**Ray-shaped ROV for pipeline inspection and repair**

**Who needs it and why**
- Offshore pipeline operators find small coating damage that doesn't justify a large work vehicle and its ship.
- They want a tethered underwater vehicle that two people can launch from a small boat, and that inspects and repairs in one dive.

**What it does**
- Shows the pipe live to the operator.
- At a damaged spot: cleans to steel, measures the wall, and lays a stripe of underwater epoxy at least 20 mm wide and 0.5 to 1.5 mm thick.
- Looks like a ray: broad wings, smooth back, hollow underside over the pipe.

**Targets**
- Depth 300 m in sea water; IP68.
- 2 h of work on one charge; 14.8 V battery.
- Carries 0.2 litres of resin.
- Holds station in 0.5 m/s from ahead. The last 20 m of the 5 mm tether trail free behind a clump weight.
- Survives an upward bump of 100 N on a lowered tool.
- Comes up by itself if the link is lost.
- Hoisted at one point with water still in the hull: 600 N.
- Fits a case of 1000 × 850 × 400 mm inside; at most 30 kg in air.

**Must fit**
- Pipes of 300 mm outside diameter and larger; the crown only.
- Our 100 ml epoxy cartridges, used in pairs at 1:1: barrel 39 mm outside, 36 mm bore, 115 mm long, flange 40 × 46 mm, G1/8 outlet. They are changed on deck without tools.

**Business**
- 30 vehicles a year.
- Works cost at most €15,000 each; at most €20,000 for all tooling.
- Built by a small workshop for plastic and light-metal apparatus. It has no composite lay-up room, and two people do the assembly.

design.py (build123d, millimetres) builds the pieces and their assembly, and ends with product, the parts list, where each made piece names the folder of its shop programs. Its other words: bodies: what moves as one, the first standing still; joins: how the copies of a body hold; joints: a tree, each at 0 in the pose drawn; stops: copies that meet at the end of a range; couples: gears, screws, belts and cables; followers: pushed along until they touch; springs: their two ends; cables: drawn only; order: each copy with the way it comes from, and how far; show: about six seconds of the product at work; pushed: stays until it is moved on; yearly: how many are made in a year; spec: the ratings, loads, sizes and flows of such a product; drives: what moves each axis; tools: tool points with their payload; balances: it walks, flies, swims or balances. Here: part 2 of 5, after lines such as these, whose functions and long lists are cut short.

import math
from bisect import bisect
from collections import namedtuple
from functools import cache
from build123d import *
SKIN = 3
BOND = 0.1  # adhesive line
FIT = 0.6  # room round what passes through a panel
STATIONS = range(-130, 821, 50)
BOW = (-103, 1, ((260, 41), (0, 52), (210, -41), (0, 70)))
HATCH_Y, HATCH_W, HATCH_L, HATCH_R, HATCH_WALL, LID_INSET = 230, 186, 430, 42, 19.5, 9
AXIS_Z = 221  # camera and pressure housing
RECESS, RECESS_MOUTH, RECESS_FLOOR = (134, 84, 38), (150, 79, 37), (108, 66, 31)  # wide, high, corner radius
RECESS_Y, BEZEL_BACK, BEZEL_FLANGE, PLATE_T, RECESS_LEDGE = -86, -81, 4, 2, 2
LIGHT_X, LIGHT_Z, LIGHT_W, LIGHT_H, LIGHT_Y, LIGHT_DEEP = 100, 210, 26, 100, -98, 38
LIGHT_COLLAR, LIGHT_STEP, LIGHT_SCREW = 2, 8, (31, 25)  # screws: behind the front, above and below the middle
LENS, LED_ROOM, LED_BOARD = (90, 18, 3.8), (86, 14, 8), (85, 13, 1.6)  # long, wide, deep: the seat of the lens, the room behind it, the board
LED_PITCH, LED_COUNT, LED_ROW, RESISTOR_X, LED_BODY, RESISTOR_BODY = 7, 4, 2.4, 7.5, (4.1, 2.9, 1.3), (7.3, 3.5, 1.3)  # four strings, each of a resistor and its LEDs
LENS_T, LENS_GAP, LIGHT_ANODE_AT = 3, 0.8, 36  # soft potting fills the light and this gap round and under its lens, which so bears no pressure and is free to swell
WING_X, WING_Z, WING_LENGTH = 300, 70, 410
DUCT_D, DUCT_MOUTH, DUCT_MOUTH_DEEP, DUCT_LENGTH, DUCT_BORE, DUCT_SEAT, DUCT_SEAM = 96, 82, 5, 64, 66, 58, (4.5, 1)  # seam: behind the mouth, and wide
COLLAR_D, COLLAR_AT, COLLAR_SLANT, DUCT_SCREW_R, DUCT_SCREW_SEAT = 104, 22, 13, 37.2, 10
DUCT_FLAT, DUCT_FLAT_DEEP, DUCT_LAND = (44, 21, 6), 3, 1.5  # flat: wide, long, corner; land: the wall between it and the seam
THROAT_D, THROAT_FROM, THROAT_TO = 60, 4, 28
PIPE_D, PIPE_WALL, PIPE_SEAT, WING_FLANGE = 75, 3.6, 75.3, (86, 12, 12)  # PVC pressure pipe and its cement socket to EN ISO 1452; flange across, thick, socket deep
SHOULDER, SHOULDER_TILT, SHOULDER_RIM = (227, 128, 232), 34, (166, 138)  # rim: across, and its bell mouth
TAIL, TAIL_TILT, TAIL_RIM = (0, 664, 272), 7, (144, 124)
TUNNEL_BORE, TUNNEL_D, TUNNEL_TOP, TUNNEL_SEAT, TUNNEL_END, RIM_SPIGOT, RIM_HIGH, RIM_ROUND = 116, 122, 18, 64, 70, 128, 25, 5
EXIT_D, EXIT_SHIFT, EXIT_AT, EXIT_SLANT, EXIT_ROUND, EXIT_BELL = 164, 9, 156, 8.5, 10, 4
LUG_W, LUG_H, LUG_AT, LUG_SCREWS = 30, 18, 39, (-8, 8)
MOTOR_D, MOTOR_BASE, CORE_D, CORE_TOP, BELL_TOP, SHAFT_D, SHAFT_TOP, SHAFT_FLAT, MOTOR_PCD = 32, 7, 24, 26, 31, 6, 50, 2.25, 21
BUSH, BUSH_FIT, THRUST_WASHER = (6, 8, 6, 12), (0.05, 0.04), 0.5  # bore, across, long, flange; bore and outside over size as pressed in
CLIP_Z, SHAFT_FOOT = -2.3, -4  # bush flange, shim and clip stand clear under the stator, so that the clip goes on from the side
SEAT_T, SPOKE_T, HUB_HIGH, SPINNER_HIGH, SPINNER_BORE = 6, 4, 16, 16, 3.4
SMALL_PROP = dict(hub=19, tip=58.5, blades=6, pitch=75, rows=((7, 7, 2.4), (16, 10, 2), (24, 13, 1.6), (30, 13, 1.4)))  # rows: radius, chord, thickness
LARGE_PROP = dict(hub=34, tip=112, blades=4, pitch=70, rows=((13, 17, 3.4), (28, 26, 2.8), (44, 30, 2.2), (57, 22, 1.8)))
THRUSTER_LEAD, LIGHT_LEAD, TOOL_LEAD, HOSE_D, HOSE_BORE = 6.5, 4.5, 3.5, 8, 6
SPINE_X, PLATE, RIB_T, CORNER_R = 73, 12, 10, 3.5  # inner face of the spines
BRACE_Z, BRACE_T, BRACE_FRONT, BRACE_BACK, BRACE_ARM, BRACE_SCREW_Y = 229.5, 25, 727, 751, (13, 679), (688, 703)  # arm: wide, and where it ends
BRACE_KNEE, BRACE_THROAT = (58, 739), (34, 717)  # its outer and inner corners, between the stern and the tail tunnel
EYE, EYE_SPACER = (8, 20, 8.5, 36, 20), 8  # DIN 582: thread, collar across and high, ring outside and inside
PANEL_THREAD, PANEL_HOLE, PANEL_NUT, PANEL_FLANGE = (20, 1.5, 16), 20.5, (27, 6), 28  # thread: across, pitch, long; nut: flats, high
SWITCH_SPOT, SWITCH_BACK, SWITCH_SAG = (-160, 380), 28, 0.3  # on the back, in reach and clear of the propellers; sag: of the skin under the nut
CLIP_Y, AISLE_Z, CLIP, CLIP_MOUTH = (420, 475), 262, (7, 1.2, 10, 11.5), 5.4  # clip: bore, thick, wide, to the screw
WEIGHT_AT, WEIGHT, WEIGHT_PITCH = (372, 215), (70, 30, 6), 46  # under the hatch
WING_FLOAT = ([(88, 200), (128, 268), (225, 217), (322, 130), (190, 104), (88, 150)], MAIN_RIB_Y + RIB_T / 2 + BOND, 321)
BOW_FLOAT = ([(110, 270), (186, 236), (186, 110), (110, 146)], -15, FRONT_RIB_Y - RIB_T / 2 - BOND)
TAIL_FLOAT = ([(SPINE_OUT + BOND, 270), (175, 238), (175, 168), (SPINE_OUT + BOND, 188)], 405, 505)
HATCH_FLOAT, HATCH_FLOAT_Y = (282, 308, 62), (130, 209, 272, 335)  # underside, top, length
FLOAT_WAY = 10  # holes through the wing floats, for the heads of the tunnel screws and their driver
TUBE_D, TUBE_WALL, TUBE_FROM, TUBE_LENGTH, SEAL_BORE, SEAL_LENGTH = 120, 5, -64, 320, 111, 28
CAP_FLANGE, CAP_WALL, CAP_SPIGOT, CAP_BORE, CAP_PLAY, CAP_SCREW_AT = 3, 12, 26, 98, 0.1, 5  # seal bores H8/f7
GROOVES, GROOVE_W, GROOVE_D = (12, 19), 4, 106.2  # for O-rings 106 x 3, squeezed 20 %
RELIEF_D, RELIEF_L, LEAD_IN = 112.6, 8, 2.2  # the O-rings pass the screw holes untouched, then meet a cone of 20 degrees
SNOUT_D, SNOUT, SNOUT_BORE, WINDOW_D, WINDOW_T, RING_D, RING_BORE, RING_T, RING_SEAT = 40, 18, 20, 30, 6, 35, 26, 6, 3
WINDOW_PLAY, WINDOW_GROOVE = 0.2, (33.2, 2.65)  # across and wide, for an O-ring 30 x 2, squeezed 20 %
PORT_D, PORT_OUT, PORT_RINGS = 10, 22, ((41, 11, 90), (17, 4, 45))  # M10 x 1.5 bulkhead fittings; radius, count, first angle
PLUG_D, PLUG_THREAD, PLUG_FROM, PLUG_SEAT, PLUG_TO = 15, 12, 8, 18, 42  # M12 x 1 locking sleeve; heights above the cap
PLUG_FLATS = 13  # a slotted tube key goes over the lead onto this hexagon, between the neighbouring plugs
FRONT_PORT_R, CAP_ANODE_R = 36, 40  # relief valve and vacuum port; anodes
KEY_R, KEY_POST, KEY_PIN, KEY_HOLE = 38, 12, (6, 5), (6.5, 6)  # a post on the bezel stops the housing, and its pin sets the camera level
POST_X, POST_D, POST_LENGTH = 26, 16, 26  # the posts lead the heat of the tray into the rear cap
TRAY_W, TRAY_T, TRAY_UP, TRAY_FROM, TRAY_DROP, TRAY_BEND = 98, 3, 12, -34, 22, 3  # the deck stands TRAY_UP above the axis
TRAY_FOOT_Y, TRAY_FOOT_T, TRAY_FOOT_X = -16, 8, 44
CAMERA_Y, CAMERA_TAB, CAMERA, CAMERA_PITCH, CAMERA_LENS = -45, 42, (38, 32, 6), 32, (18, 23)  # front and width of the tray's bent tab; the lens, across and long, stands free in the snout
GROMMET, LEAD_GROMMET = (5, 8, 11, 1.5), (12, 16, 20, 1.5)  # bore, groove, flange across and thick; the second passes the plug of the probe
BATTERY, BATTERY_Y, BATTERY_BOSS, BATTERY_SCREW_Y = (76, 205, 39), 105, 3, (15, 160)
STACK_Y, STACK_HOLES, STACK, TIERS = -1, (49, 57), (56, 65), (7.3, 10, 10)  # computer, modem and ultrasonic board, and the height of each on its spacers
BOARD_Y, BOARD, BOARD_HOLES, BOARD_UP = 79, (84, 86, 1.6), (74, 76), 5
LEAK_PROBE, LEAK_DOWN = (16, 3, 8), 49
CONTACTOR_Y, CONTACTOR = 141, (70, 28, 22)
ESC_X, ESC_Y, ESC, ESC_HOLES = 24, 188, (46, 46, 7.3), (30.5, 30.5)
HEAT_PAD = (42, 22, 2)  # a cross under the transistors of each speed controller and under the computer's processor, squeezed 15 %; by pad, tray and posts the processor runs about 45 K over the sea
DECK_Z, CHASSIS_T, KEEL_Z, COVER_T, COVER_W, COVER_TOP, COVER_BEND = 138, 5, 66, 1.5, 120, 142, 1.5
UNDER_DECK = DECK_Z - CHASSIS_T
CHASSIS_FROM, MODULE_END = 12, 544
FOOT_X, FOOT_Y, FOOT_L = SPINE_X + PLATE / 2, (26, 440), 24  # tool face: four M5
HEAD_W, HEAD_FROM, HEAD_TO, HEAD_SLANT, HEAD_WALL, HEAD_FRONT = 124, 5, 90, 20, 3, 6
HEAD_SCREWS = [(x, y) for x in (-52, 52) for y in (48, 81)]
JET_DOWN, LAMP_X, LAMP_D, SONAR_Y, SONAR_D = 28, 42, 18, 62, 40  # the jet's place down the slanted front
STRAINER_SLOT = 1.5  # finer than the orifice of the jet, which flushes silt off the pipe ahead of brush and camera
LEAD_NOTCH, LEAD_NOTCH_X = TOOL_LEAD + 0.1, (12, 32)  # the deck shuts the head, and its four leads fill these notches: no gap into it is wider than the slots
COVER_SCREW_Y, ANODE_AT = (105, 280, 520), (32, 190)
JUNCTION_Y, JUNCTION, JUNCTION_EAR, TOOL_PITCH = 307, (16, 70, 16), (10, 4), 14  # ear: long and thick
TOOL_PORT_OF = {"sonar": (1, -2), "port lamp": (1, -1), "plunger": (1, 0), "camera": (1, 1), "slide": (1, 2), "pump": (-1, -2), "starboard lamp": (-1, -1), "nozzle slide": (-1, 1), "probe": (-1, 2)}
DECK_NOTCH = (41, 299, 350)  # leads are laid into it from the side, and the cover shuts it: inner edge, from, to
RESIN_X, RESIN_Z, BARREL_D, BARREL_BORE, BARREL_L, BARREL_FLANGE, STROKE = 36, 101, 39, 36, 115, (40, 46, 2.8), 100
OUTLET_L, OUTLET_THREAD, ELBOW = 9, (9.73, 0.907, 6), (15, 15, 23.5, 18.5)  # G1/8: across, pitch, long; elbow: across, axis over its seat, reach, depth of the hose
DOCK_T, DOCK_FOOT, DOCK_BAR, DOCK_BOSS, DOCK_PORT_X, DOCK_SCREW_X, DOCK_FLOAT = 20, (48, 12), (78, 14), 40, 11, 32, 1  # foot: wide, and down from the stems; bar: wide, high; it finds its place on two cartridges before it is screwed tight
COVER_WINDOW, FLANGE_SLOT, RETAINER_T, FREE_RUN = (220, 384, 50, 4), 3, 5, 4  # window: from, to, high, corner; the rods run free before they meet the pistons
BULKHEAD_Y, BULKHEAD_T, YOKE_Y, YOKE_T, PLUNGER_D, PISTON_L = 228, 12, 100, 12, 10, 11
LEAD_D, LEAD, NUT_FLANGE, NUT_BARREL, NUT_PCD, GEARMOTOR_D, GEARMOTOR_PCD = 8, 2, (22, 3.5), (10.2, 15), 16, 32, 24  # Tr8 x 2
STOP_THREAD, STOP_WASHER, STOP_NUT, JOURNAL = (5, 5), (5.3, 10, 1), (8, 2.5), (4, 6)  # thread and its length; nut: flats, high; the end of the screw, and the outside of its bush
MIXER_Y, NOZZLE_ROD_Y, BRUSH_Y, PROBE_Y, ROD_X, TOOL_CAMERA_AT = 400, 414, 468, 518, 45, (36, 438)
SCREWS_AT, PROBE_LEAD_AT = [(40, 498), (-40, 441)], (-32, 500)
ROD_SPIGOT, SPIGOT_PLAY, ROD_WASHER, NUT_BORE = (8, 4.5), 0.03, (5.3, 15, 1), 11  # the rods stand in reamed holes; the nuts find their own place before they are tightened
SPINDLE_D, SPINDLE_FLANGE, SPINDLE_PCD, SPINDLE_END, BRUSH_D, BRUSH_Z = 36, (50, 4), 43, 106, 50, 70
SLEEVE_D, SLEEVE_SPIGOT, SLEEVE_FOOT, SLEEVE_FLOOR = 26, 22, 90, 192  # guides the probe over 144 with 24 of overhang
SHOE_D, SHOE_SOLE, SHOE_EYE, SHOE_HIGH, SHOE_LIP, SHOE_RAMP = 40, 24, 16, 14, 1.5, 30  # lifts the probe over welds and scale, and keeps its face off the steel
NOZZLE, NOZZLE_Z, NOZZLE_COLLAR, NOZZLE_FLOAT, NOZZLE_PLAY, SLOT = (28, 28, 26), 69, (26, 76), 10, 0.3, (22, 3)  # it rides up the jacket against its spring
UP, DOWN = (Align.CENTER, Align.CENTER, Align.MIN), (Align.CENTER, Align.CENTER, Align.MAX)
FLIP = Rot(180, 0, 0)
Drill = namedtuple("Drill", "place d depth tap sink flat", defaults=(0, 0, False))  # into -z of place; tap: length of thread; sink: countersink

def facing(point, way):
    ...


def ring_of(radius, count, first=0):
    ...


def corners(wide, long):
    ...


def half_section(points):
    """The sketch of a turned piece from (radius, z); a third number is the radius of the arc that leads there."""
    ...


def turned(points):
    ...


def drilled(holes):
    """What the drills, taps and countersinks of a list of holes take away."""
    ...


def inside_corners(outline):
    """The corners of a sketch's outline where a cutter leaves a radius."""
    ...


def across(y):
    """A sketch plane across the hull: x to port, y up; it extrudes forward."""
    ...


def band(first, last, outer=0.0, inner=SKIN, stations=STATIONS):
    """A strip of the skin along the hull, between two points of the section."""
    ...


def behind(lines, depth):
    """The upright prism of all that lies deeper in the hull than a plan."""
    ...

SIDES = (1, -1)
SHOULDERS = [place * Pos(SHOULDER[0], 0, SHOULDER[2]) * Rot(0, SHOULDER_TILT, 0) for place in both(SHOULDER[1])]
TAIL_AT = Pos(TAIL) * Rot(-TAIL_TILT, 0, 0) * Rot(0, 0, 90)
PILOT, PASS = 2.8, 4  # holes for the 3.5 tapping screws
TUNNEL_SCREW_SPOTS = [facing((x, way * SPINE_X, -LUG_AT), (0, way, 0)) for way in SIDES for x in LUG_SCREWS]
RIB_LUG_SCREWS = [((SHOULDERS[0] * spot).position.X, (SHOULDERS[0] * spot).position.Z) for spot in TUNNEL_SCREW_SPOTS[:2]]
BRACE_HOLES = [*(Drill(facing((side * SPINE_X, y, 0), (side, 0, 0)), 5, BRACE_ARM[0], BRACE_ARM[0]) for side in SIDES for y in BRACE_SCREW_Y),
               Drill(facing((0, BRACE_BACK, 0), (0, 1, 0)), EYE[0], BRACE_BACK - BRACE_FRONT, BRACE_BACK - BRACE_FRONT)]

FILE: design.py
def make_tail_brace():
    wide, end = BRACE_ARM
    half = [(14, BRACE_BACK), BRACE_KNEE, (SPINE_X, BRACE_FRONT), (SPINE_X, end), (SPINE_X - wide, end), (SPINE_X - wide, BRACE_THROAT[1]), BRACE_THROAT, (14, BRACE_FRONT)]
    with BuildPart() as brace:
        with BuildSketch() as outline:
            Polygon(*half[::-1], *((-x, y) for x, y in half), align=None)
            fillet(inside_corners(outline), 5.5)
        extrude(amount=BRACE_T / 2, both=True)
        add(drilled(BRACE_HOLES), mode=Mode.SUBTRACT)
    return brace.part


def make_trim_weight():
    with BuildPart() as weight:
        with BuildSketch():
            RectangleRounded(*WEIGHT[:2], 4)
            with GridLocations(WEIGHT_PITCH, 0, 2, 1):
                Circle(2.25, mode=Mode.SUBTRACT)
        extrude(amount=WEIGHT[2])
    return weight.part


def float_block(outline, start, end, holes=()):
    with BuildPart() as block:
        with BuildSketch(across((end - start) / 2)):
            Polygon(*outline[::-1], align=None)
        extrude(amount=end - start)
        if holes:
            add(drilled(holes), mode=Mode.SUBTRACT)
    return block.part


WING_FLOAT_HOLES = [Drill(facing((x, (WING_FLOAT[2] - WING_FLOAT[1]) / 2, z), (0, 1, 0)), FLOAT_WAY, WING_FLOAT[2] - WING_FLOAT[1] + 1) for x, z in RIB_LUG_SCREWS]


def make_wing_float():
    return float_block(*WING_FLOAT, WING_FLOAT_HOLES)


def make_tail_float():
    return float_block(*TAIL_FLOAT)


def make_bow_float():
    return float_block(*BOW_FLOAT)


def hatch_float_outline():
    (low, top, _), x = HATCH_FLOAT, HATCH_W / 2 - HATCH_WALL - BOND
    return [(-x, top), (x, top), (x, low), (-x, low)]


def make_hatch_float():
    return float_block(hatch_float_outline(), 0, HATCH_FLOAT[2])


PIPE_LENGTH = WING_LENGTH - 2 * (DUCT_LENGTH + WING_FLANGE[1])


def make_wing_pipe():
    with BuildPart() as pipe:
        with BuildSketch():
            Circle(PIPE_D / 2)
            Circle(PIPE_D / 2 - PIPE_WALL, mode=Mode.SUBTRACT)
        extrude(amount=PIPE_LENGTH / 2, both=True)
    return pipe.part


def wing_flange_profile():
    """A socket over the outside of the pipe, whose bore is not held to size."""
    (d, t, deep), seat = WING_FLANGE, PIPE_SEAT / 2
    return [(DUCT_BORE / 2, 0), (d / 2 - 0.5, 0), (d / 2, -0.5), (d / 2, -t - deep), (seat + 1, -t - deep), (seat, 1 - t - deep), (seat, -t), (DUCT_BORE / 2, -t)]


DUCT_SCREWS = ring_of(DUCT_SCREW_R, 4, 45)
WING_FLANGE_HOLES = [Drill(spot, 3, 9.5, 7.5) for spot in DUCT_SCREWS]


def make_wing_flange():
    with BuildPart() as flange:
        revolve(half_section(wing_flange_profile()), Axis.Z)
        add(drilled(WING_FLANGE_HOLES), mode=Mode.SUBTRACT)
    return flange.part


# ---------------------------------------------------------------- thrusters; z points out of the mouth
MOTOR_SCREWS = ring_of(MOTOR_PCD / 2, 3)
STATOR_HOLES = [Drill(spot * FLIP, 3, 5.5, 5.5, flat=True) for spot in MOTOR_SCREWS]
SHAFT_HOLES = [Drill(Pos(0, 0, SHAFT_TOP), 3, 10, 10, flat=True)]


def make_stator():
    with BuildPart() as stator:
        revolve(half_section([(BUSH[1] / 2, 0), (MOTOR_D / 2, 0), (MOTOR_D / 2, MOTOR_BASE), (CORE_D / 2, MOTOR_BASE), (CORE_D / 2, CORE_TOP - 1), (CORE_D / 2 - 1, CORE_TOP), (BUSH[1] / 2, CORE_TOP)]), Axis.Z)
        add(drilled(STATOR_HOLES), mode=Mode.SUBTRACT)
    return stator.part


def make_rotor():
    r, bell, gap = SHAFT_D / 2 - 0.02, MOTOR_D / 2, CORE_D / 2 + 0.5
    with BuildPart() as rotor:
        revolve(half_section([(0, SHAFT_FOOT), (r - 0.4, SHAFT_FOOT), (r, SHAFT_FOOT + 0.4), (r, CLIP_Z), (2.5, CLIP_Z), (2.5, CLIP_Z + 0.75), (r, CLIP_Z + 0.75), (r, CORE_TOP + 1.05), (gap, CORE_TOP + 1.05), (gap, MOTOR_BASE + 1),
                              (bell, MOTOR_BASE + 1), (bell, BELL_TOP - 1), (bell - 1, BELL_TOP), (r, BELL_TOP), (r, SHAFT_TOP - 0.3), (r - 0.3, SHAFT_TOP), (0, SHAFT_TOP)]), Axis.Z)
        with Locations((SHAFT_FLAT, 0, BELL_TOP)):
            Box(2, SHAFT_D, SHAFT_TOP, align=(Align.MIN, Align.CENTER, Align.MIN), mode=Mode.SUBTRACT)
        add(drilled(SHAFT_HOLES), mode=Mode.SUBTRACT)
    return rotor.part


def propeller(hub, tip, blades, pitch, rows, hand):
    foot = max(hub, MOTOR_D - 3) / 2
    sections = []
    for r, chord, thick in rows:
        with BuildSketch(Plane.YZ.offset(r)) as section:
            with Locations((0, HUB_HIGH / 2 + 1.5)):
                SlotOverall(chord, thick, rotation=hand * math.degrees(math.atan(pitch / (2 * math.pi * max(r, hub / 2 + 2)))))
        sections.append(section.sketch.face().outer_wire())
    blade = Solid.make_loft(sections)
    with BuildPart() as prop:
        revolve(half_section([(0, 0), (foot, 0), (foot, 1), (hub / 2, 4), (hub / 2, HUB_HIGH), (0, HUB_HIGH)]), Axis.Z)
        with PolarLocations(0, blades):
            add(blade)
        Cylinder(tip / 2, 3 * HUB_HIGH, mode=Mode.INTERSECT)
        with BuildSketch():
            Circle(SHAFT_D / 2 + 0.1)
            with Locations((SHAFT_FLAT + 0.1, 0)):
                Rectangle(2, SHAFT_D, align=(Align.MIN, Align.CENTER), mode=Mode.SUBTRACT)
        extrude(amount=HUB_HIGH, mode=Mode.SUBTRACT)
    return prop.part


def make_small_propeller_right():
    return propeller(**SMALL_PROP, hand=1)


def make_small_propeller_left():
    return propeller(**SMALL_PROP, hand=-1)


def make_large_propeller_right():
    return propeller(**LARGE_PROP, hand=1)


def make_large_propeller_left():
    return propeller(**LARGE_PROP, hand=-1)


SPINNER_RECESS = (6.2, 4)  # over the end of the shaft
SMALL_SPINNER = [(SMALL_PROP["hub"] / 2, 0), (SMALL_PROP["hub"] / 2, 9), (8.5, 10), (8.5, 12), (4.5, SPINNER_HIGH, -4)]
LARGE_SPINNER = [(LARGE_PROP["hub"] / 2 + 1, 0), (LARGE_PROP["hub"] / 2 + 1, 3), (16, 5), (13, 5), (13, 9), (6, SPINNER_HIGH, -7)]


def spinner(outside):
    d, deep = SPINNER_RECESS
    return turned([*outside, (SPINNER_BORE / 2, SPINNER_HIGH), (SPINNER_BORE / 2, deep), (d / 2, deep), (d / 2, 0)])


def make_small_spinner():
    return spinner(SMALL_SPINNER)


def make_large_spinner():
    return spinner(LARGE_SPINNER)


def motor_seat(bore):
    """The hub that a stator is screwed to, with three vanes out to the wall; its face is z = 0."""
    with BuildPart() as seat:
        with BuildSketch():
            Circle(MOTOR_D / 2)
            with Locations(ring_of(bore / 4 + 0.5, 3, 60)):
                Rectangle(bore / 2 + 1, SPOKE_T)
            Circle(6.5, mode=Mode.SUBTRACT)
            with Locations(MOTOR_SCREWS):
                Circle(1.7, mode=Mode.SUBTRACT)
        extrude(amount=-SEAT_T)
    return seat.part


def lead_way(seat):
    """The hole over the inboard vane, which passes the motor's lead with its plug."""
    r = PLUG_D / 2 + 0.5
    return Pos(0, 0, r - seat) * Rot(0, -90, 0) * turned([(0, 0), (r, 0), (r, 70), (0, 70)])


def make_duct():
    r, ring = DUCT_D / 2, DUCT_BORE / 2 + BOND
    with BuildPart() as duct:
        revolve(half_section([(COLLAR_D / 2, 0), (COLLAR_D / 2, 10 - DUCT_LENGTH), (r - 2, -DUCT_LENGTH), (r - 3, -DUCT_LENGTH), (r - 3, 0)]), Axis.Z)
        split(bisect_by=Plane((0, 0, -COLLAR_AT), z_dir=(math.tan(math.radians(COLLAR_SLANT)), 0, 1)), keep=Keep.BOTTOM)
        revolve(half_section([(DUCT_MOUTH / 2 + 1, 0), (r - 1.5, 0), (r, -1.5), (r, 6 - DUCT_LENGTH), (r - 2.5, -DUCT_LENGTH), (DUCT_BORE / 2, -DUCT_LENGTH), (DUCT_BORE / 2, -THROAT_TO - 10), (THROAT_D / 2, -THROAT_TO - 2),
                              (THROAT_D / 2, -THROAT_TO), (ring, -THROAT_TO), (ring, -DUCT_MOUTH_DEEP), (DUCT_MOUTH / 2, -DUCT_MOUTH_DEEP), (DUCT_MOUTH / 2, -1)]), Axis.Z)
        with BuildSketch(Plane.XY.offset(-DUCT_SEAM[0])):  # the seam behind the lip
            Circle(r + 1)
            Circle(r - DUCT_SEAM[1], mode=Mode.SUBTRACT)
        extrude(amount=-DUCT_SEAM[1], mode=Mode.SUBTRACT)
        with BuildSketch(Plane.XY.offset(-DUCT_LENGTH)):  # flooded pockets
            with PolarLocations(0, 2, 90):
                SlotArc(Edge.make_circle(39.5, start_angle=-27, end_angle=27), 8)
        extrude(amount=DUCT_LENGTH - 14, mode=Mode.SUBTRACT)
        with BuildSketch(Plane.YZ.offset(r - DUCT_FLAT_DEEP)):  # the flat on the outboard side
            with Locations((0, -sum(DUCT_SEAM) - DUCT_LAND)):
                RectangleRounded(*DUCT_FLAT, align=(Align.CENTER, Align.MAX))
        extrude(amount=2 * DUCT_FLAT_DEEP, mode=Mode.SUBTRACT)
        with Locations((0, 0, -DUCT_SEAT)):
            add(motor_seat(DUCT_BORE))
        add(drilled([hole for spot in DUCT_SCREWS for hole in (Drill(spot, 3.4, DUCT_LENGTH + 1), Drill(spot, 6, DUCT_SCREW_SEAT, flat=True))]), mode=Mode.SUBTRACT)
        add(lead_way(DUCT_SEAT - 0.5), mode=Mode.SUBTRACT)
    return duct.part


WEAR_RING = [(THROAT_D / 2 + 0.5, 0), (DUCT_BORE / 2, 0), (DUCT_BORE / 2, THROAT_FROM - THROAT_TO + 0.5), (DUCT_BORE / 2 - 0.5, THROAT_FROM - THROAT_TO), (THROAT_D / 2, THROAT_FROM - THROAT_TO), (THROAT_D / 2, -0.5)]


def make_wear_ring():
    with BuildPart() as ring:
        revolve(half_section(WEAR_RING), Axis.Z)
    return ring.part


def make_tunnel():
    reach = SPINE_X - TUNNEL_D / 2 + 2
    with BuildPart() as tunnel:
        with BuildSketch(Plane.YZ):
            Polygon((-SPINE_X, LUG_H / 2 - LUG_AT), (-SPINE_X, -LUG_H / 2 - LUG_AT), (reach - SPINE_X, -LUG_H / 2 - LUG_AT - reach), (SPINE_X - reach, -LUG_H / 2 - LUG_AT - reach),
                    (SPINE_X, -LUG_H / 2 - LUG_AT), (SPINE_X, LUG_H / 2 - LUG_AT), align=None)
        extrude(amount=LUG_W / 2, both=True)
        with Locations((0, 0, -TUNNEL_TOP)):
            Cylinder(TUNNEL_D / 2, TUNNEL_END - TUNNEL_TOP, align=DOWN)
            Cylinder(TUNNEL_BORE / 2, TUNNEL_END, align=DOWN, mode=Mode.SUBTRACT)
        with Locations((0, 0, -TUNNEL_SEAT)):
            add(motor_seat(TUNNEL_BORE))
        add(drilled([Drill(spot, PILOT, 12.5, flat=True) for spot in TUNNEL_SCREW_SPOTS]), mode=Mode.SUBTRACT)
        add(lead_way(TUNNEL_SEAT - 0.5), mode=Mode.SUBTRACT)
    return tunnel.part


def tunnel_rim(place, d, mouth, first, last, stations, lift):
    """A bell mouth whose underside lies on the skin."""
    socket, flare = TUNNEL_D / 2 + 1.5 * BOND, (mouth - TUNNEL_BORE) / 2
    skin = band(first, last, -lift, 20, stations).moved(place.inverse())
    with BuildPart() as piece:
        revolve(half_section([(d / 2 - RIM_ROUND, 0), (d / 2, -RIM_ROUND, RIM_ROUND), (d / 2, -20), (TUNNEL_D / 2 - 5, -20), (TUNNEL_D / 2 - 5, 0)]), Axis.Z)
        add(skin, mode=Mode.SUBTRACT)
        revolve(half_section([(RIM_SPIGOT / 2, -1), (RIM_SPIGOT / 2, 0.8 - RIM_HIGH), (RIM_SPIGOT / 2 - 0.8, -RIM_HIGH), (0, -RIM_HIGH), (0, -1)]), Axis.Z)
        revolve(half_section([(0, 1), (mouth / 2, 1), (mouth / 2, 0), (TUNNEL_BORE / 2, -flare, -1.2 * flare), (TUNNEL_BORE / 2, -TUNNEL_TOP), (socket, -TUNNEL_TOP), (socket, -30), (0, -30)]), Axis.Z, mode=Mode.SUBTRACT)
    return piece.part


def make_shoulder_rim():
    return tunnel_rim(SHOULDERS[0], *SHOULDER_RIM, 6, 26, STATIONS[2:9], 0.9)


def make_tail_rim():
    return tunnel_rim(TAIL_AT, *TAIL_RIM, -8, 8, STATIONS[13:], 0.4)


EXIT_FACE = Pos(0, 0, -EXIT_AT) * Rot(0, -EXIT_SLANT, 0)


def make_exit_tube():
    skin = band(56, 80, -BOND, 20, STATIONS[2:9]).moved((SHOULDERS[0] * EXIT_FACE).inverse())
    with BuildPart() as tube:
        with Locations((EXIT_SHIFT, 0, 0)):
            add(turned([(0, 0), (EXIT_D / 2 - 0.3 * EXIT_ROUND, 0), (EXIT_D / 2, 0.7 * EXIT_ROUND, -EXIT_ROUND), (EXIT_D / 2, 18), (0, 18)]))
        add(skin, mode=Mode.SUBTRACT)
        with Locations(EXIT_FACE.inverse() * Pos(0, 0, -TUNNEL_END - 0.5)):
            Cylinder(TUNNEL_D / 2, EXIT_AT, align=DOWN)
            Cylinder(TUNNEL_BORE / 2, EXIT_AT, align=DOWN, mode=Mode.SUBTRACT)
        split(bisect_by=Plane.XY)
        chamfer(tube.faces().filter_by(Plane.XY).sort_by(Axis.Z)[0].inner_wires().edges(), EXIT_BELL)
    return tube.part


# ---------------------------------------------------------------- camera and lights
def make_bezel():
    def outline(size, y, more=0.0):
        with BuildSketch(across(y)) as sketch:
            with Locations((0, AXIS_Z)):
                RectangleRounded(size[0] + 2 * more, size[1] + 2 * more, size[2] + more)
        return sketch.sketch

    flange = Solid.extrude(outline(RECESS, BEZEL_BACK, BEZEL_FLANGE).face(), (0, -30, 0)) & behind(BOW, SKIN + BOND)
    with BuildPart() as bezel:
        extrude(outline(RECESS, BEZEL_BACK), amount=30)
        add(behind(BOW, 0), mode=Mode.INTERSECT)
        add(flange)
        loft([outline(RECESS_FLOOR, RECESS_Y - 4 - RECESS_LEDGE, RECESS_LEDGE), outline(RECESS_MOUTH, BOW[0] - 0.1)], mode=Mode.SUBTRACT)
        extrude(outline(RECESS_FLOOR, RECESS_Y - 4, RECESS_LEDGE), amount=RECESS_LEDGE, mode=Mode.SUBTRACT)
        extrude(outline(RECESS_FLOOR, RECESS_Y + PLATE_T), amount=10, mode=Mode.SUBTRACT)
        extrude(outline(RECESS_FLOOR, BEZEL_BACK, -6), amount=10, mode=Mode.SUBTRACT)
        with Locations(facing((0, TUBE_FROM - CAP_FLANGE, AXIS_Z + KEY_R), (0, 1, 0))):
            (d, long), root = KEY_PIN, BEZEL_BACK - TUBE_FROM + CAP_FLANGE - 1
            add(turned([(0, root), (KEY_POST / 2, root), (KEY_POST / 2, 0), (d / 2, 0), (d / 2, long - 2), (d / 2 - 1.5, long), (0, long)]))
    return bezel.part


def make_camera_plate():
    with BuildPart() as plate:
        with BuildSketch():
            RectangleRounded(RECESS_FLOOR[0] - FIT, RECESS_FLOOR[1] - FIT, RECESS_FLOOR[2] - FIT / 2)
            Circle(SNOUT_D / 2 + FIT, mode=Mode.SUBTRACT)
        extrude(amount=PLATE_T)
    return plate.part


LIGHTS = [Location(Plane((side * LIGHT_X, LIGHT_Y, LIGHT_Z), x_dir=(0, 0, side), z_dir=(0, -1, 0))) for side in SIDES]
LIGHT_HOLES = [Drill(facing((up * LIGHT_SCREW[1], LIGHT_W / 2 + LIGHT_COLLAR, -LIGHT_SCREW[0]), (0, 1, 0)), 4, 13, 10) for up in SIDES]
LIGHT_PORT = Pos(0, 0, -LIGHT_DEEP) * FLIP
LIGHT_ANODE = LIGHT_PORT * Pos(LIGHT_ANODE_AT, 0, 0)
LIGHT_HOLES += [Drill(LIGHT_PORT, PORT_D, 18, 14.5), Drill(LIGHT_ANODE, 4, 8.2, 6.5)]


def make_light_housing():
    with BuildPart() as housing:
        with BuildSketch():
            SlotOverall(LIGHT_H, LIGHT_W)
        extrude(amount=-LIGHT_STEP)
        chamfer(housing.edges().group_by(Axis.Z)[-1], 1.5)
        with BuildSketch(Plane.XY.offset(-LIGHT_STEP)):
            SlotOverall(LIGHT_H + 2 * LIGHT_COLLAR, LIGHT_W + 2 * LIGHT_COLLAR)
        extrude(amount=LIGHT_STEP - LIGHT_DEEP)
        for long, wide, deep in (LENS, LED_ROOM):
            with BuildSketch():
                SlotOverall(long, wide)
            extrude(amount=-deep, mode=Mode.SUBTRACT)
        Cylinder((LIGHT_LEAD + 0.5) / 2, LIGHT_DEEP, align=DOWN, mode=Mode.SUBTRACT)
        add(drilled(LIGHT_HOLES), mode=Mode.SUBTRACT)
    return housing.part


def make_light_lens():
    with BuildPart() as lens:
        with BuildSketch():
            SlotOverall(LENS[0] - 2 * LENS_GAP, LENS[1] - 2 * LENS_GAP)
        extrude(amount=LENS_T)
    return lens.part


def make_led_board():
    with BuildPart() as board:
        with BuildSketch():
            SlotOverall(*LED_BOARD[:2])
        extrude(amount=LED_BOARD[2])
    return board.part


def make_light_potting():
    with BuildPart() as potting:
        for long, wide, deep in (LENS, LED_ROOM):
            with BuildSketch():
                SlotOverall(long, wide)
            extrude(amount=-deep)
        add([Pos(0, 0, -LENS_T) * make_light_lens(), Pos(0, 0, -LED_ROOM[2]) * make_led_board()], mode=Mode.SUBTRACT)
        for k in range(LED_COUNT + 1):
            with Locations((0, 0, LED_BOARD[2] - LED_ROOM[2])), Locations(corners(2 * (RESISTOR_X + k * LED_PITCH), 2 * LED_ROW)):
                Box(*(LED_BODY if k else RESISTOR_BODY), align=UP, mode=Mode.SUBTRACT)
    return potting.part


# ---------------------------------------------------------------- pressure housing; on the caps z points outward from the end of the tube
FRONT_CAP = Location(Plane((0, TUBE_FROM, AXIS_Z), x_dir=(1, 0, 0), z_dir=(0, -1, 0)))
REAR_CAP = Location(Plane((0, TUBE_FROM + TUBE_LENGTH, AXIS_Z), x_dir=(-1, 0, 0), z_dir=(0, 1, 0)))
CAP_INSIDE = CAP_FLANGE - CAP_WALL
CAP_SCREWS = [spot * Rot(0, 90, 0) for spot in ring_of(TUBE_D / 2, 4, 45)]
TUBE_HOLES = [Drill(Pos(0, 0, z) * spot, 3.4, TUBE_WALL + 2) for z in (-CAP_SCREW_AT, CAP_SCREW_AT - TUBE_LENGTH) for spot in CAP_SCREWS]
CAP_HOLES = [Drill(Pos(0, 0, -CAP_SCREW_AT) * spot * Pos(0, 0, (RELIEF_D - CAP_PLAY - TUBE_D) / 2), 3, 9.5, 7.5) for spot in CAP_SCREWS]
PORTS = [spot for ring in PORT_RINGS for spot in ring_of(*ring)]
CAMERA_SCREWS = [Pos(side * CAMERA_PITCH / 2, 0, 0) for side in SIDES]
POSTS = [Pos(side * POST_X, 0, CAP_INSIDE) * FLIP for side in SIDES]
FRONT_PORTS = [Rot(0, 0, angle) * Pos(FRONT_PORT_R, 0, CAP_FLANGE) for angle in (0, 180)]
CAP_ANODES = [Rot(0, 0, angle) * Pos(CAP_ANODE_R, 0, CAP_FLANGE) for angle in (45, 135)]
FRONT_CAP_HOLES = [*CAP_HOLES, *(Drill(spot, PORT_D, CAP_WALL, CAP_WALL) for spot in FRONT_PORTS),
                   *(Drill(spot, 4, 8.2, 6.5) for spot in CAP_ANODES), Drill(Pos(0, KEY_R, CAP_FLANGE), *KEY_HOLE)]
REAR_CAP_HOLES = CAP_HOLES + [Drill(Pos(0, 0, CAP_FLANGE) * spot, PORT_D, CAP_WALL, CAP_WALL) for spot in PORTS] + [Drill(spot, 4, 8.7, 7.2) for spot in POSTS]
TUBE_END = [(RELIEF_D / 2 + 0.5, 0), (RELIEF_D / 2, -0.5), (RELIEF_D / 2, -RELIEF_L), (SEAL_BORE / 2, -RELIEF_L - LEAD_IN), (SEAL_BORE / 2, -SEAL_LENGTH), (TUBE_D / 2 - TUBE_WALL, -SEAL_LENGTH - 1)]
WINDOW_Z = CAP_FLANGE + SNOUT - RING_SEAT - WINDOW_T
WINDOW_SEAL_Z = WINDOW_Z + WINDOW_T / 2


def make_pressure_tube():
    with BuildPart() as tube:
        revolve(half_section([*TUBE_END, *((r, -TUBE_LENGTH - z) for r, z in TUBE_END[::-1]), (TUBE_D / 2, -TUBE_LENGTH), (TUBE_D / 2, 0)]), Axis.Z)
        add(drilled(TUBE_HOLES), mode=Mode.SUBTRACT)
    return tube.part


def cap_rim():
    """A cap's outline from its outer face over the spigot and its two grooves to its inner face."""
    r, step = (SEAL_BORE - CAP_PLAY) / 2, (RELIEF_D - CAP_PLAY) / 2
    grooves = [p for z in GROOVES for p in ((r, -z), (GROOVE_D / 2, -z), (GROOVE_D / 2, -z - GROOVE_W), (r, -z - GROOVE_W))]
    return [(TUBE_D / 2 - 1, CAP_FLANGE), (TUBE_D / 2, CAP_FLANGE - 1), (TUBE_D / 2, 0), (step, 0), (step, 0.5 - RELIEF_L), (r, 0.5 - RELIEF_L - LEAD_IN), *grooves,
            (r, 1.5 - CAP_SPIGOT), (r - 0.6, -CAP_SPIGOT), (CAP_BORE / 2, -CAP_SPIGOT), (CAP_BORE / 2, CAP_INSIDE)]


def snout_bore():
    """The sea presses the window on its shoulder; the ring only keeps it from falling out."""
    top, seat = CAP_FLANGE + SNOUT, (WINDOW_D + WINDOW_PLAY) / 2
    return [(RING_D / 2, top), (RING_D / 2, top - RING_SEAT), (seat, top - RING_SEAT), (seat, WINDOW_Z), (SNOUT_BORE / 2, WINDOW_Z), (SNOUT_BORE / 2, CAP_INSIDE + 1), (SNOUT_BORE / 2 + 1, CAP_INSIDE)]


def make_front_cap():
    with BuildPart() as cap:
        revolve(half_section([*cap_rim(), *snout_bore()[::-1], (SNOUT_D / 2 - 0.5, CAP_FLANGE + SNOUT), (SNOUT_D / 2, CAP_FLANGE + SNOUT - 0.5), (SNOUT_D / 2, CAP_FLANGE)]), Axis.Z)
        with Locations((0, 0, WINDOW_SEAL_Z)):
            Cylinder(WINDOW_GROOVE[0] / 2, WINDOW_GROOVE[1], mode=Mode.SUBTRACT)
        add(drilled(FRONT_CAP_HOLES), mode=Mode.SUBTRACT)
    return cap.part


def make_rear_cap():
    with BuildPart() as cap:
        revolve(half_section([*cap_rim(), (0, CAP_INSIDE), (0, CAP_FLANGE)]), Axis.Z)
        add(drilled(REAR_CAP_HOLES), mode=Mode.SUBTRACT)
    return cap.part


WINDOW_RING = [(RING_BORE / 2 + 1, RING_T), (RING_D / 2 - 1, RING_T), ((RING_D - BOND) / 2, RING_T - 1), ((RING_D - BOND) / 2, 0.5), (RING_D / 2 - 0.4, 0), (RING_BORE / 2, 0), (RING_BORE / 2, RING_T - 1)]


def make_window_ring():
    with BuildPart() as ring:
        revolve(half_section(WINDOW_RING), Axis.Z)
    return ring.part


def make_window():
    with BuildPart() as window:
        Cylinder(WINDOW_D / 2, WINDOW_T, align=UP)
        chamfer(window.edges().filter_by(GeomType.CIRCLE), 0.6)
    return window.part


def make_camera():
    d, long = CAMERA_LENS
    with BuildPart() as camera:
        Box(*CAMERA, align=DOWN)
        revolve(half_section([(0, 0), (d / 2, 0), (d / 2, long - 3.5), (d / 2 - 1, long - 2.5), (6, long - 2.5), (6, long - 1.5), (0, long, -13)]), Axis.Z)
        with Locations(CAMERA_SCREWS):
            Cylinder(1.7, 20, mode=Mode.SUBTRACT)
    return camera.part


def port_fitting(bore, top):
    """An M10 bulkhead fitting with its face seal; z = 0 lies on the cap."""
    with BuildPart() as fitting:
        with BuildSketch():
            RegularPolygon(8, 6, major_radius=False)
        extrude(amount=6)
        revolve(half_section([(0, -CAP_WALL), (PORT_D / 2 - 0.8, -CAP_WALL), (PORT_D / 2, 0.8 - CAP_WALL), (PORT_D / 2, 6), *top, (0, top[-1][1])]), Axis.Z)
        if bore:
            Cylinder(bore / 2 + 0.05, 4 * PORT_OUT, mode=Mode.SUBTRACT)
    return fitting.part


GLAND = [(7, 6), (7, PORT_OUT - 2), (5, PORT_OUT)]
RECEPTACLE = [(PLUG_THREAD / 2, 6), (PLUG_THREAD / 2, PLUG_SEAT - 0.5), (PLUG_THREAD / 2 - 0.5, PLUG_SEAT)]

def make_plug():
    r, bore = PLUG_FLATS / 2, PLUG_THREAD / 2
    with BuildPart() as plug:
        revolve(half_section([(0, PLUG_SEAT), (bore, PLUG_SEAT), (bore, PLUG_FROM), (PLUG_D / 2, PLUG_FROM), (PLUG_D / 2, PLUG_SEAT + 1), (r - 0.5, PLUG_SEAT + 1), (r - 0.5, PLUG_TO - 10), (r - 2, PLUG_TO), (0, PLUG_TO)]), Axis.Z)
        with BuildSketch(Plane.XY.offset(PLUG_SEAT + 1)):
            RegularPolygon(r, 6, major_radius=False)
        extrude(amount=7)
    return plug.part


TRAY_TO = TUBE_FROM + TUBE_LENGTH + CAP_INSIDE - POST_LENGTH
TRAY = Pos(0, 0, AXIS_Z + TRAY_UP)
STACK_SCREWS = [Pos(0, STACK_Y, 0) * spot for spot in corners(*STACK_HOLES)]
BOARD_SCREWS = [Pos(0, BOARD_Y, 0) * spot for spot in corners(*BOARD_HOLES)]
ESCS = [Pos(side * ESC_X, ESC_Y, 0) for side in SIDES]
ESC_SCREWS = [place * spot for place in ESCS for spot in corners(*ESC_HOLES)]
CONTACTOR_SCREWS = [Pos(side * (CONTACTOR[0] / 2 - 5), CONTACTOR_Y, 0) for side in SIDES]
BATTERY_SCREWS = [Pos(side * (BATTERY[0] - 9) / 2, y, 0) for side in SIDES for y in BATTERY_SCREW_Y]
BATTERY_HOLES = [Drill(Pos(0, -BATTERY_Y, 0) * spot, 3, 7, 7, flat=True) for spot in BATTERY_SCREWS]
CAMERA_SEAT = Location(Plane((0, CAMERA_Y, -TRAY_UP), x_dir=(1, 0, 0), z_dir=(0, -1, 0)))
TRAY_HOLES = [Drill(spot, 3, TRAY_T, TRAY_T) for spot in STACK_SCREWS + BOARD_SCREWS + ESC_SCREWS + CONTACTOR_SCREWS + [CAMERA_SEAT * spot for spot in CAMERA_SCREWS]]
TRAY_GROMMETS = [Pos(side * 41, CONTACTOR_Y, 0) for side in SIDES]  # for the battery leads
TRAY_FOOT_SCREWS = [Pos(side * TRAY_FOOT_X, TRAY_FOOT_Y, 0) for side in SIDES]


def make_tray():
    middle, long = (CAMERA_Y + TRAY_TO) / 2, TRAY_TO - CAMERA_Y
    with BuildPart() as tray:
        with BuildSketch(Plane.YZ):
            with Locations((middle, -TRAY_DROP)):
                RectangleRounded(long, 2 * TRAY_DROP, TRAY_BEND + TRAY_T)
                RectangleRounded(long - 2 * TRAY_T, 2 * (TRAY_DROP - TRAY_T), TRAY_BEND, mode=Mode.SUBTRACT)
                Rectangle(long, TRAY_DROP, align=(Align.CENTER, Align.MAX), mode=Mode.SUBTRACT)
        extrude(amount=TRAY_W / 2, both=True)
        with Locations([(side * (CAMERA_TAB + TRAY_W) / 2, TRAY_FROM, 0) for side in SIDES]):
            Box(TRAY_W, TRAY_W, TRAY_W, align=(Align.CENTER, Align.MAX, Align.CENTER), mode=Mode.SUBTRACT)
        with BuildSketch():
            with Locations(BATTERY_SCREWS + TRAY_FOOT_SCREWS):
                Circle(1.7)
            with Locations(TRAY_GROMMETS):
                Circle(GROMMET[1] / 2)
        extrude(amount=-TRAY_T, mode=Mode.SUBTRACT)
        add(drilled(TRAY_HOLES + TRAY_POST_HOLES), mode=Mode.SUBTRACT)
    return tray.part


TRAY_POST_HOLES = [Drill(facing((side * POST_X, TRAY_TO, -TRAY_UP), (0, 1, 0)), 4.5, TRAY_T + 2) for side in SIDES]


def make_tray_foot():
    bore = TUBE_D / 2 - TUBE_WALL - 0.3
    with BuildPart() as foot:
        with BuildSketch():
            Circle(bore)
            Circle(bore - 17, mode=Mode.SUBTRACT)
            with Locations((0, TRAY_UP - TRAY_T)):
                Rectangle(TUBE_D, TUBE_D, align=(Align.CENTER, Align.MAX), mode=Mode.INTERSECT)
        extrude(amount=TRAY_FOOT_T / 2, both=True)
        chamfer([e for e in foot.edges().filter_by(GeomType.CIRCLE) if e.radius > bore - 1], 1)
        add(drilled([Drill(facing((side * TRAY_FOOT_X, TRAY_UP - TRAY_T, 0), (0, 1, 0)), 2.3, 9) for side in SIDES]), mode=Mode.SUBTRACT)
    return foot.part


def grommet(size, panel):
    bore, groove, flange, t = (size[0] / 2, size[1] / 2, size[2] / 2, size[3])
    return turned([(bore, t), (flange - 1, t), (flange, 0), (groove, 0), (groove, -panel), (flange, -panel), (flange - 1, -panel - t), (bore, -panel - t)])


POST_BORE = 4.5


def make_tray_post():
    with BuildPart() as post:
        with BuildSketch():
            Circle(POST_D / 2)
            Circle(POST_BORE / 2, mode=Mode.SUBTRACT)
        extrude(amount=POST_LENGTH)
    return post.part


def make_battery():
    with BuildPart() as battery:
        with Locations((0, 0, -BATTERY_BOSS)):
            Box(*BATTERY, align=DOWN)
        fillet(battery.edges().filter_by(Axis.Y).group_by(Axis.Z)[0], 9)
        with Locations([hole.place for hole in BATTERY_HOLES]):
            Cylinder(4, BATTERY_BOSS, align=DOWN)
        add(drilled(BATTERY_HOLES), mode=Mode.SUBTRACT)
    return battery.part


def module_board(size, holes, chips):
    """A bought board that stands on its own spacers; chips: x, y, wide, long."""
    with BuildPart() as board:
        with BuildSketch(Plane.XY.offset(size[2])):
            RectangleRounded(*size[:2], 3)
        extrude(amount=-1.6)
        with BuildSketch(Plane.XY.offset(size[2] - 1.6)):
            for x, y, wide, long in chips:
                with Locations((x, y)):
                    Rectangle(wide, long)
        extrude(amount=-4)
        with Locations(corners(*holes)):
            Cylinder(2.75, size[2], align=UP)
            Cylinder(1.6, size[2], align=UP, mode=Mode.SUBTRACT)
    return board.part


def make_computer():
    return module_board((*STACK, TIERS[0]), STACK_HOLES, [(0, 0, 16, 16), (-17, 0, 10, 14), (0, -27, 22, 6), (24, 0, 5, 44)])


def make_modem():
    return module_board((*STACK, TIERS[1]), STACK_HOLES, [(-6, -8, 14, 14), (-6, 16, 16, 12), (22, 0, 5, 44)])


def make_echo_board():
    return module_board((*STACK, TIERS[2]), STACK_HOLES, [(0, -10, 12, 12), (-14, 12, 9, 9), (4, 22, 12, 10), (22, 0, 5, 44)])


def make_speed_controller():
    return module_board(ESC, ESC_HOLES, [(side * 16, 0, 10, 22) for side in SIDES] + [(0, side * 16, 20, 10) for side in SIDES])


def make_heat_pad():
    with BuildPart() as pad:
        with BuildSketch():
            for turn in (0, 90):
                Rectangle(*HEAT_PAD[:2], rotation=turn)
        extrude(amount=HEAT_PAD[2])
    return pad.part


def make_contactor():
    with BuildPart() as contactor:
        Box(*CONTACTOR[:2], 3, align=UP)
        Box(CONTACTOR[0] - 20, *CONTACTOR[1:], align=UP)
        with Locations([(spot.position.X, 0) for spot in CONTACTOR_SCREWS]):
            Cylinder(1.7, 20, mode=Mode.SUBTRACT)
    return contactor.part


def make_control_board():
    with BuildPart() as board:
        with BuildSketch():
            RectangleRounded(*BOARD[:2], 3)
            with Locations(corners(*BOARD_HOLES)):
                Circle(1.6, mode=Mode.SUBTRACT)
        extrude(amount=BOARD[2])
    return board.part


def make_tether_socket():
    r, long = PANEL_THREAD[0] / 2, PANEL_THREAD[2]
    with BuildPart() as socket:
        revolve(half_section([(0, -long), (r - 1, -long), (r, 1 - long), (r, 0), (PANEL_FLANGE / 2, 0), (PANEL_FLANGE / 2, 2), (9, 2), (9, 28), (6.5, 28), (6.5, 18), (0, 18)]), Axis.Z)
        with BuildSketch(Plane.XY.offset(2)):
            RegularPolygon(11, 6, major_radius=False)
        extrude(amount=7)
    return socket.part


def make_main_switch():
    r, long = PANEL_THREAD[0] / 2, PANEL_THREAD[2]
    with BuildPart() as switch:
        revolve(half_section([(0, -SWITCH_BACK), (r - 4, -SWITCH_BACK), (r - 1.5, -long), (r, -long), (r, 0), (PANEL_FLANGE / 2, 0), (PANEL_FLANGE / 2, 3), (10, 3), (10, 6), (0, 6)]), Axis.Z)
        with BuildSketch(Plane.XY.offset(6)):
            SlotOverall(26, 7)
        extrude(amount=10)
    return switch.part


def make_leak_probe():
    with BuildPart() as probe:
        Box(*LEAK_PROBE, align=(Align.CENTER, Align.MAX, Align.CENTER))
    return probe.part


def make_lifting_eye():
    m, collar, high, outer, inner = EYE
    with BuildPart() as eye:
        revolve(half_section([(0, 0), (collar / 2, 0), (collar / 2, high / 2), (collar / 2 - 4, high), (0, high)]), Axis.Z)
        with Locations(Pos(0, 0, outer / 2 + 0.5) * Rot(90, 0, 0)):
            Torus((outer + inner) / 4, (outer - inner) / 4)
        Cylinder(m / 2, outer / 2, align=UP, mode=Mode.SUBTRACT)
    return eye.part


def make_lead_clip():
    bore, t, wide, reach = CLIP
    with BuildPart() as clip:
        with BuildSketch(Plane.XZ):
            Rectangle(reach + wide / 2, 2 * t, align=Align.MIN)
            with Locations((0, bore / 2 + t)):
                Circle(bore / 2 + t)
                Circle(bore / 2, mode=Mode.SUBTRACT)
            with Locations((0, bore / 2 + t + math.sqrt(bore ** 2 - CLIP_MOUTH ** 2) / 2)):  # the mouth, with its lead-in
                Polygon((-CLIP_MOUTH / 2, 0), (CLIP_MOUTH / 2, 0), (bore / 2, 3), (-bore / 2, 3), align=None, mode=Mode.SUBTRACT)
        extrude(amount=wide / 2, both=True)
        with Locations((reach, 0)):
            Cylinder(2.2, 10, mode=Mode.SUBTRACT)
    return clip.part


# ---------------------------------------------------------------- tool module
HEAD_FACE = Pos(0, HEAD_FROM, UNDER_DECK) * Rot(90 + HEAD_SLANT, 0, 0)  # z out of the slanted front, y up along it
JET_AT = HEAD_FACE * Pos(0, -JET_DOWN, 0)
LAMPS = [JET_AT * Pos(side * LAMP_X, 0, 0) for side in SIDES]
TURRET_T, JET_THREAD = 5, 12
FEET = [(side * FOOT_X, y) for y in FOOT_Y for side in SIDES]
BULKHEAD_SCREWS = [(side * 20, BULKHEAD_Y + BULKHEAD_T / 2) for side in SIDES]
RODS = [(ROD_X, BRUSH_Y), (-ROD_X, BRUSH_Y), (-ROD_X, NOZZLE_ROD_Y), (ROD_X, NOZZLE_ROD_Y)]  # of each slide, the guiding rod first
GEARMOTOR_SCREWS = ring_of(GEARMOTOR_PCD / 2, 2, 90)
JUNCTION_AT = Pos(0, JUNCTION_Y, DECK_Z)
JUNCTION_SCREWS = [(0, JUNCTION_Y + way * (JUNCTION[1] + JUNCTION_EAR[0]) / 2) for way in SIDES]
TOOL_SOCKETS = {name: facing((side * JUNCTION[0] / 2, k * TOOL_PITCH, JUNCTION[2] / 2), (side, 0, 0)) for name, (side, k) in TOOL_PORT_OF.items()}
ANODES = [(side * ANODE_AT[0], ANODE_AT[1]) for side in SIDES]
TOOL_CAMERA_SCREWS = [(TOOL_CAMERA_AT[0], TOOL_CAMERA_AT[1] + way * 7) for way in SIDES]
CHASSIS_W = COVER_W - 2 * COVER_T
OUTLET_Y = BULKHEAD_Y + BARREL_L + OUTLET_L
HOSE_Y = OUTLET_Y + ELBOW[1]
DOCK_SCREWS = [(side * DOCK_SCREW_X, HOSE_Y) for side in SIDES]
CHASSIS_BORES = [(5.5, FEET), (PASS, HEAD_SCREWS + BULKHEAD_SCREWS), (ROD_SPIGOT[0], RODS), (12, SCREWS_AT), (3.4, TOOL_CAMERA_SCREWS), (LEAD_GROMMET[1], [PROBE_LEAD_AT]),
                 (5 + 2 * DOCK_FLOAT, DOCK_SCREWS), (NOZZLE_COLLAR[0] + 6, [(0, MIXER_Y)]), (SPINDLE_D + 4, [(0, BRUSH_Y)]), (SLEEVE_D + 4, [(0, PROBE_Y)])]
CHASSIS_WINDOWS = [(0, 136, 88, 70, 10), (0, 196, 36, 34, 8), (0, HOSE_Y, DOCK_BOSS + 2 * (CORNER_R + DOCK_FLOAT), DOCK_T + 2 * DOCK_FLOAT + 1, 2)]  # x, y, wide, long, corner
CHASSIS_WINDOWS += [(side * CHASSIS_W / 2, sum(DECK_NOTCH[1:]) / 2, CHASSIS_W - 2 * DECK_NOTCH[0], DECK_NOTCH[2] - DECK_NOTCH[1], 4) for side in SIDES]
COVER_SPOTS = [facing((side * CHASSIS_W / 2, y, DECK_Z - CHASSIS_T / 2), (side, 0, 0)) for y in COVER_SCREW_Y for side in SIDES]
CHASSIS_HOLES = [*(Drill(spot, 3, 10, 8) for spot in COVER_SPOTS), *(Drill(Pos(x, y, DECK_Z), 4, CHASSIS_T, CHASSIS_T) for x, y in JUNCTION_SCREWS + ANODES),
                 *(Drill(Pos(*at, DECK_Z) * spot, 3.4, CHASSIS_T + 2, sink=6.9) for at in SCREWS_AT for spot in GEARMOTOR_SCREWS)]


def chassis_outline():
    with BuildSketch() as outline:
        with Locations((0, CHASSIS_FROM)):
            Rectangle(CHASSIS_W, MODULE_END - CHASSIS_FROM, align=(Align.CENTER, Align.MIN))
        with Locations([(0, y) for y in FOOT_Y]):
            SlotCenterToCenter(2 * FOOT_X, 18)
        for x, y, wide, long, r in CHASSIS_WINDOWS:
            with Locations((x, y)):
                RectangleRounded(wide, long, r, mode=Mode.SUBTRACT)
        for d, spots in CHASSIS_BORES:
            with Locations(spots):
                Circle(d / 2, mode=Mode.SUBTRACT)
    return outline.sketch


def make_chassis():
    with BuildPart() as chassis:
        extrude(Pos(0, 0, UNDER_DECK) * chassis_outline(), amount=CHASSIS_T)
        add(drilled(CHASSIS_HOLES), mode=Mode.SUBTRACT)
    return chassis.part


COVER_FROM, COVER_NOTCH = HEAD_TO + 0.5, (22, 11)
COVER_DRAINS = [(x, y) for x in (-30, 0, 30) for y in (140, 200)]


def cover_floor_holes():
    with BuildSketch() as holes:
        with Locations((-5, MIXER_Y)):  # the nozzle with its thumb screw
            RectangleRounded(46, 42, 5)
        with Locations((0, BRUSH_Y)):
            Circle(BRUSH_D / 2 + 3)
            Rectangle(SHOE_D + 6, MODULE_END - BRUSH_Y + 1, align=(Align.CENTER, Align.MIN))
        with Locations(TOOL_CAMERA_AT):
            Circle(14)
        with Locations(COVER_DRAINS):
            SlotOverall(36, 5, rotation=90)
    return holes.sketch


def make_cover():
    with BuildPart() as cover:
        with BuildSketch(across(MODULE_END)):
            with Locations((0, KEEL_Z)):
                RectangleRounded(COVER_W, 200, COVER_BEND + COVER_T, align=(Align.CENTER, Align.MIN))
            with Locations((0, KEEL_Z + COVER_T)):
                RectangleRounded(CHASSIS_W, 200, COVER_BEND, align=(Align.CENTER, Align.MIN), mode=Mode.SUBTRACT)
            Rectangle(200, 2 * COVER_TOP, mode=Mode.INTERSECT)
        extrude(amount=MODULE_END - COVER_FROM)
        extrude(Pos(0, 0, KEEL_Z) * cover_floor_holes(), amount=COVER_T, mode=Mode.SUBTRACT)
        with Locations((0, FOOT_Y[1], COVER_TOP)):
            Box(200, *COVER_NOTCH, align=DOWN, mode=Mode.SUBTRACT)
        with BuildSketch(Plane.YZ):
            start, end, high, r = COVER_WINDOW
            with Locations(((start + end) / 2, RESIN_Z)):
                RectangleRounded(end - start, high, r)
        extrude(amount=COVER_W, both=True, mode=Mode.SUBTRACT)
        add(drilled([Drill(spot * Pos(0, 0, COVER_T), 3.4, 3) for spot in COVER_SPOTS]), mode=Mode.SUBTRACT)
    return cover.part


def make_tool_head():
    high, slope = UNDER_DECK - KEEL_Z, math.tan(math.radians(HEAD_SLANT))
    front = HEAD_FRONT / math.cos(math.radians(HEAD_SLANT))
    with BuildPart() as head:
        with BuildSketch(Plane.YZ):
            Polygon((HEAD_FROM, UNDER_DECK), (HEAD_FROM + high * slope, KEEL_Z), (HEAD_TO, KEEL_Z), (HEAD_TO, UNDER_DECK), align=None)
        extrude(amount=HEAD_W / 2, both=True)
        chamfer([e for e in head.edges() if e.center().Z < UNDER_DECK - 1 and e.center().Y < HEAD_TO - 1], 1.2)
        with BuildSketch(Plane.YZ):
            Polygon((HEAD_FROM + front, UNDER_DECK), (HEAD_FROM + front + (high - HEAD_WALL) * slope, KEEL_Z + HEAD_WALL), (HEAD_TO - 5, KEEL_Z + HEAD_WALL), (HEAD_TO - 5, UNDER_DECK), align=None)
        extrude(amount=HEAD_W / 2 - HEAD_WALL - 1, both=True, mode=Mode.SUBTRACT)
        for x, y in HEAD_SCREWS:
            with Locations((x + math.copysign(1.5, x), y, KEEL_Z + 1)):
                Box(12, 9, high - 1, align=UP)
        with BuildSketch(Plane.YZ.offset(HEAD_W / 2 - 1.2), Plane.YZ.offset(-HEAD_W / 2)):  # sunk facet on each side
            Polygon((16, 116), (32, 71), (72, 76), (66, 98), (52, 116), align=None)
        extrude(amount=1.2, mode=Mode.SUBTRACT)
        add(drilled([*(Drill(Pos(x, y, UNDER_DECK), PILOT, 14) for x, y in HEAD_SCREWS), *(Drill(spot, LAMP_D - 4 + 3 * BOND, 10, flat=True) for spot in LAMPS), Drill(JET_AT, JET_THREAD + 0.4, 10, flat=True),
                     Drill(Pos(0, SONAR_Y, KEEL_Z + HEAD_WALL), SONAR_D - 6 + 3 * BOND, 5, flat=True), Drill(facing((0, HEAD_TO, RESIN_Z), (0, 1, 0)), JOURNAL[1] + BOND, 6, flat=True)]), mode=Mode.SUBTRACT)
        with BuildSketch(across(HEAD_TO)):
            with Locations([(side * x, UNDER_DECK) for side in SIDES for x in LEAD_NOTCH_X]):
                SlotCenterToCenter(LEAD_NOTCH, LEAD_NOTCH, rotation=90)
        extrude(amount=6, mode=Mode.SUBTRACT)
        with BuildSketch(Plane.XY.offset(KEEL_Z)):  # the pump draws through these
            with Locations([(side * x, SONAR_Y) for side in SIDES for x in range(24, 45, 4)]):
                SlotOverall(30, STRAINER_SLOT, rotation=90)
        extrude(amount=HEAD_WALL, mode=Mode.SUBTRACT)
    return head.part


def make_turret():
    with BuildPart() as turret:
        revolve(half_section([(0, 0), (23, 0), (23, TURRET_T - 2), (21, TURRET_T), (0, TURRET_T)]), Axis.Z)
        with BuildSketch(Plane.YZ) as hood:
            with Locations((21, 0)):
                Rectangle(13, 27, align=(Align.CENTER, Align.MIN))
            fillet(hood.vertices().group_by(Axis.Y)[-1], 6)
        extrude(amount=15, both=True)
        with Locations((0, 0, TURRET_T)):
            Cylinder(17.4, 30, align=UP, mode=Mode.SUBTRACT)
        Cylinder(JET_THREAD / 2 + 0.2, 2 * TURRET_T, mode=Mode.SUBTRACT)
    return turret.part


JET = [(5, -25), (6, -24), (6, -13), (4.8, -13), (4.8, -10), (6, -10), (6, 0), (17, 0), (17, 8), (12, 20), (11, 20), (11, 34), (9, 36), (9, 45), (7.5, 46), (7.5, 50), (6.5, 51)]
JET_BORE, JET_FLATS = 5, Drill(facing((0, -9, 40), (0, -1, 0)), 4, 4)  # hole for a pin spanner
JET_TAP, JET_INLET = 9, (6.5, 12)  # inlet: across, and where it ends


def make_jet():
    with BuildPart() as jet:
        revolve(half_section([*JET, (3, JET[-1][1]), (3, JET[-1][1] - JET_TAP), (JET_BORE / 2, JET[-1][1] - JET_TAP),
                              (JET_BORE / 2, JET_INLET[1]), (JET_INLET[0] / 2, JET_INLET[1]), (JET_INLET[0] / 2, JET[0][1])]), Axis.Z)
        add(drilled([JET_FLATS]), mode=Mode.SUBTRACT)
    return jet.part


def make_jet_orifice():
    with BuildPart() as orifice:
        with BuildSketch():
            RegularPolygon(4, 6, major_radius=False)
        extrude(amount=4)
        Cylinder(3, 6, align=DOWN)
        Cylinder(1.25, 20, mode=Mode.SUBTRACT)
    return orifice.part


PUMP_HOLES, PUMP_INLET = [Drill(Pos(0, 0, 0), JET_THREAD, 16, 16, flat=True)], 22


def make_pump():
    with BuildPart() as pump:
        revolve(half_section([(0, 0), (11, 0), (15, -4), (15, -27), (11, -36), (0, -36)]), Axis.Z)
        add(drilled([*PUMP_HOLES, Drill(Pos(0, 0, 0), 8, PUMP_INLET + 3, flat=True), Drill(facing((0, -15, -PUMP_INLET), (0, -1, 0)), 8, 15, flat=True)]), mode=Mode.SUBTRACT)
    return pump.part


def make_lamp():
    return turned([(0, -16), (LAMP_D / 2 - 2, -16), (LAMP_D / 2 - 2, 0), (LAMP_D / 2 + 0.5, 0), (LAMP_D / 2 + 0.5, 1.5), (LAMP_D / 2 - 1, 3), (4.5, 3), (4.5, 1), (0, 1)])


def make_lamp_lens():
    return turned([(0, 1), (4.5, 1), (4.5, 3), (0, 5, -6)])


def make_sonar():
    return turned([(0, -HEAD_WALL), (SONAR_D / 2 - 3, -HEAD_WALL), (SONAR_D / 2 - 3, 0), (SONAR_D / 2, 0), (SONAR_D / 2, 16), (SONAR_D / 2 - 2, 18), (0, 18)])


TOOL_CAMERA_HOLES = [Drill(Pos(0, y - TOOL_CAMERA_AT[1], 0), 3, 7, 7, flat=True) for _, y in TOOL_CAMERA_SCREWS]


def make_tool_camera():
    with BuildPart() as camera:
        revolve(half_section([(0, 0), (13, 0), (13, -56), (11, -59), (7, -59), (0, -66, 7)]), Axis.Z)
        add(drilled(TOOL_CAMERA_HOLES), mode=Mode.SUBTRACT)
    return camera.part
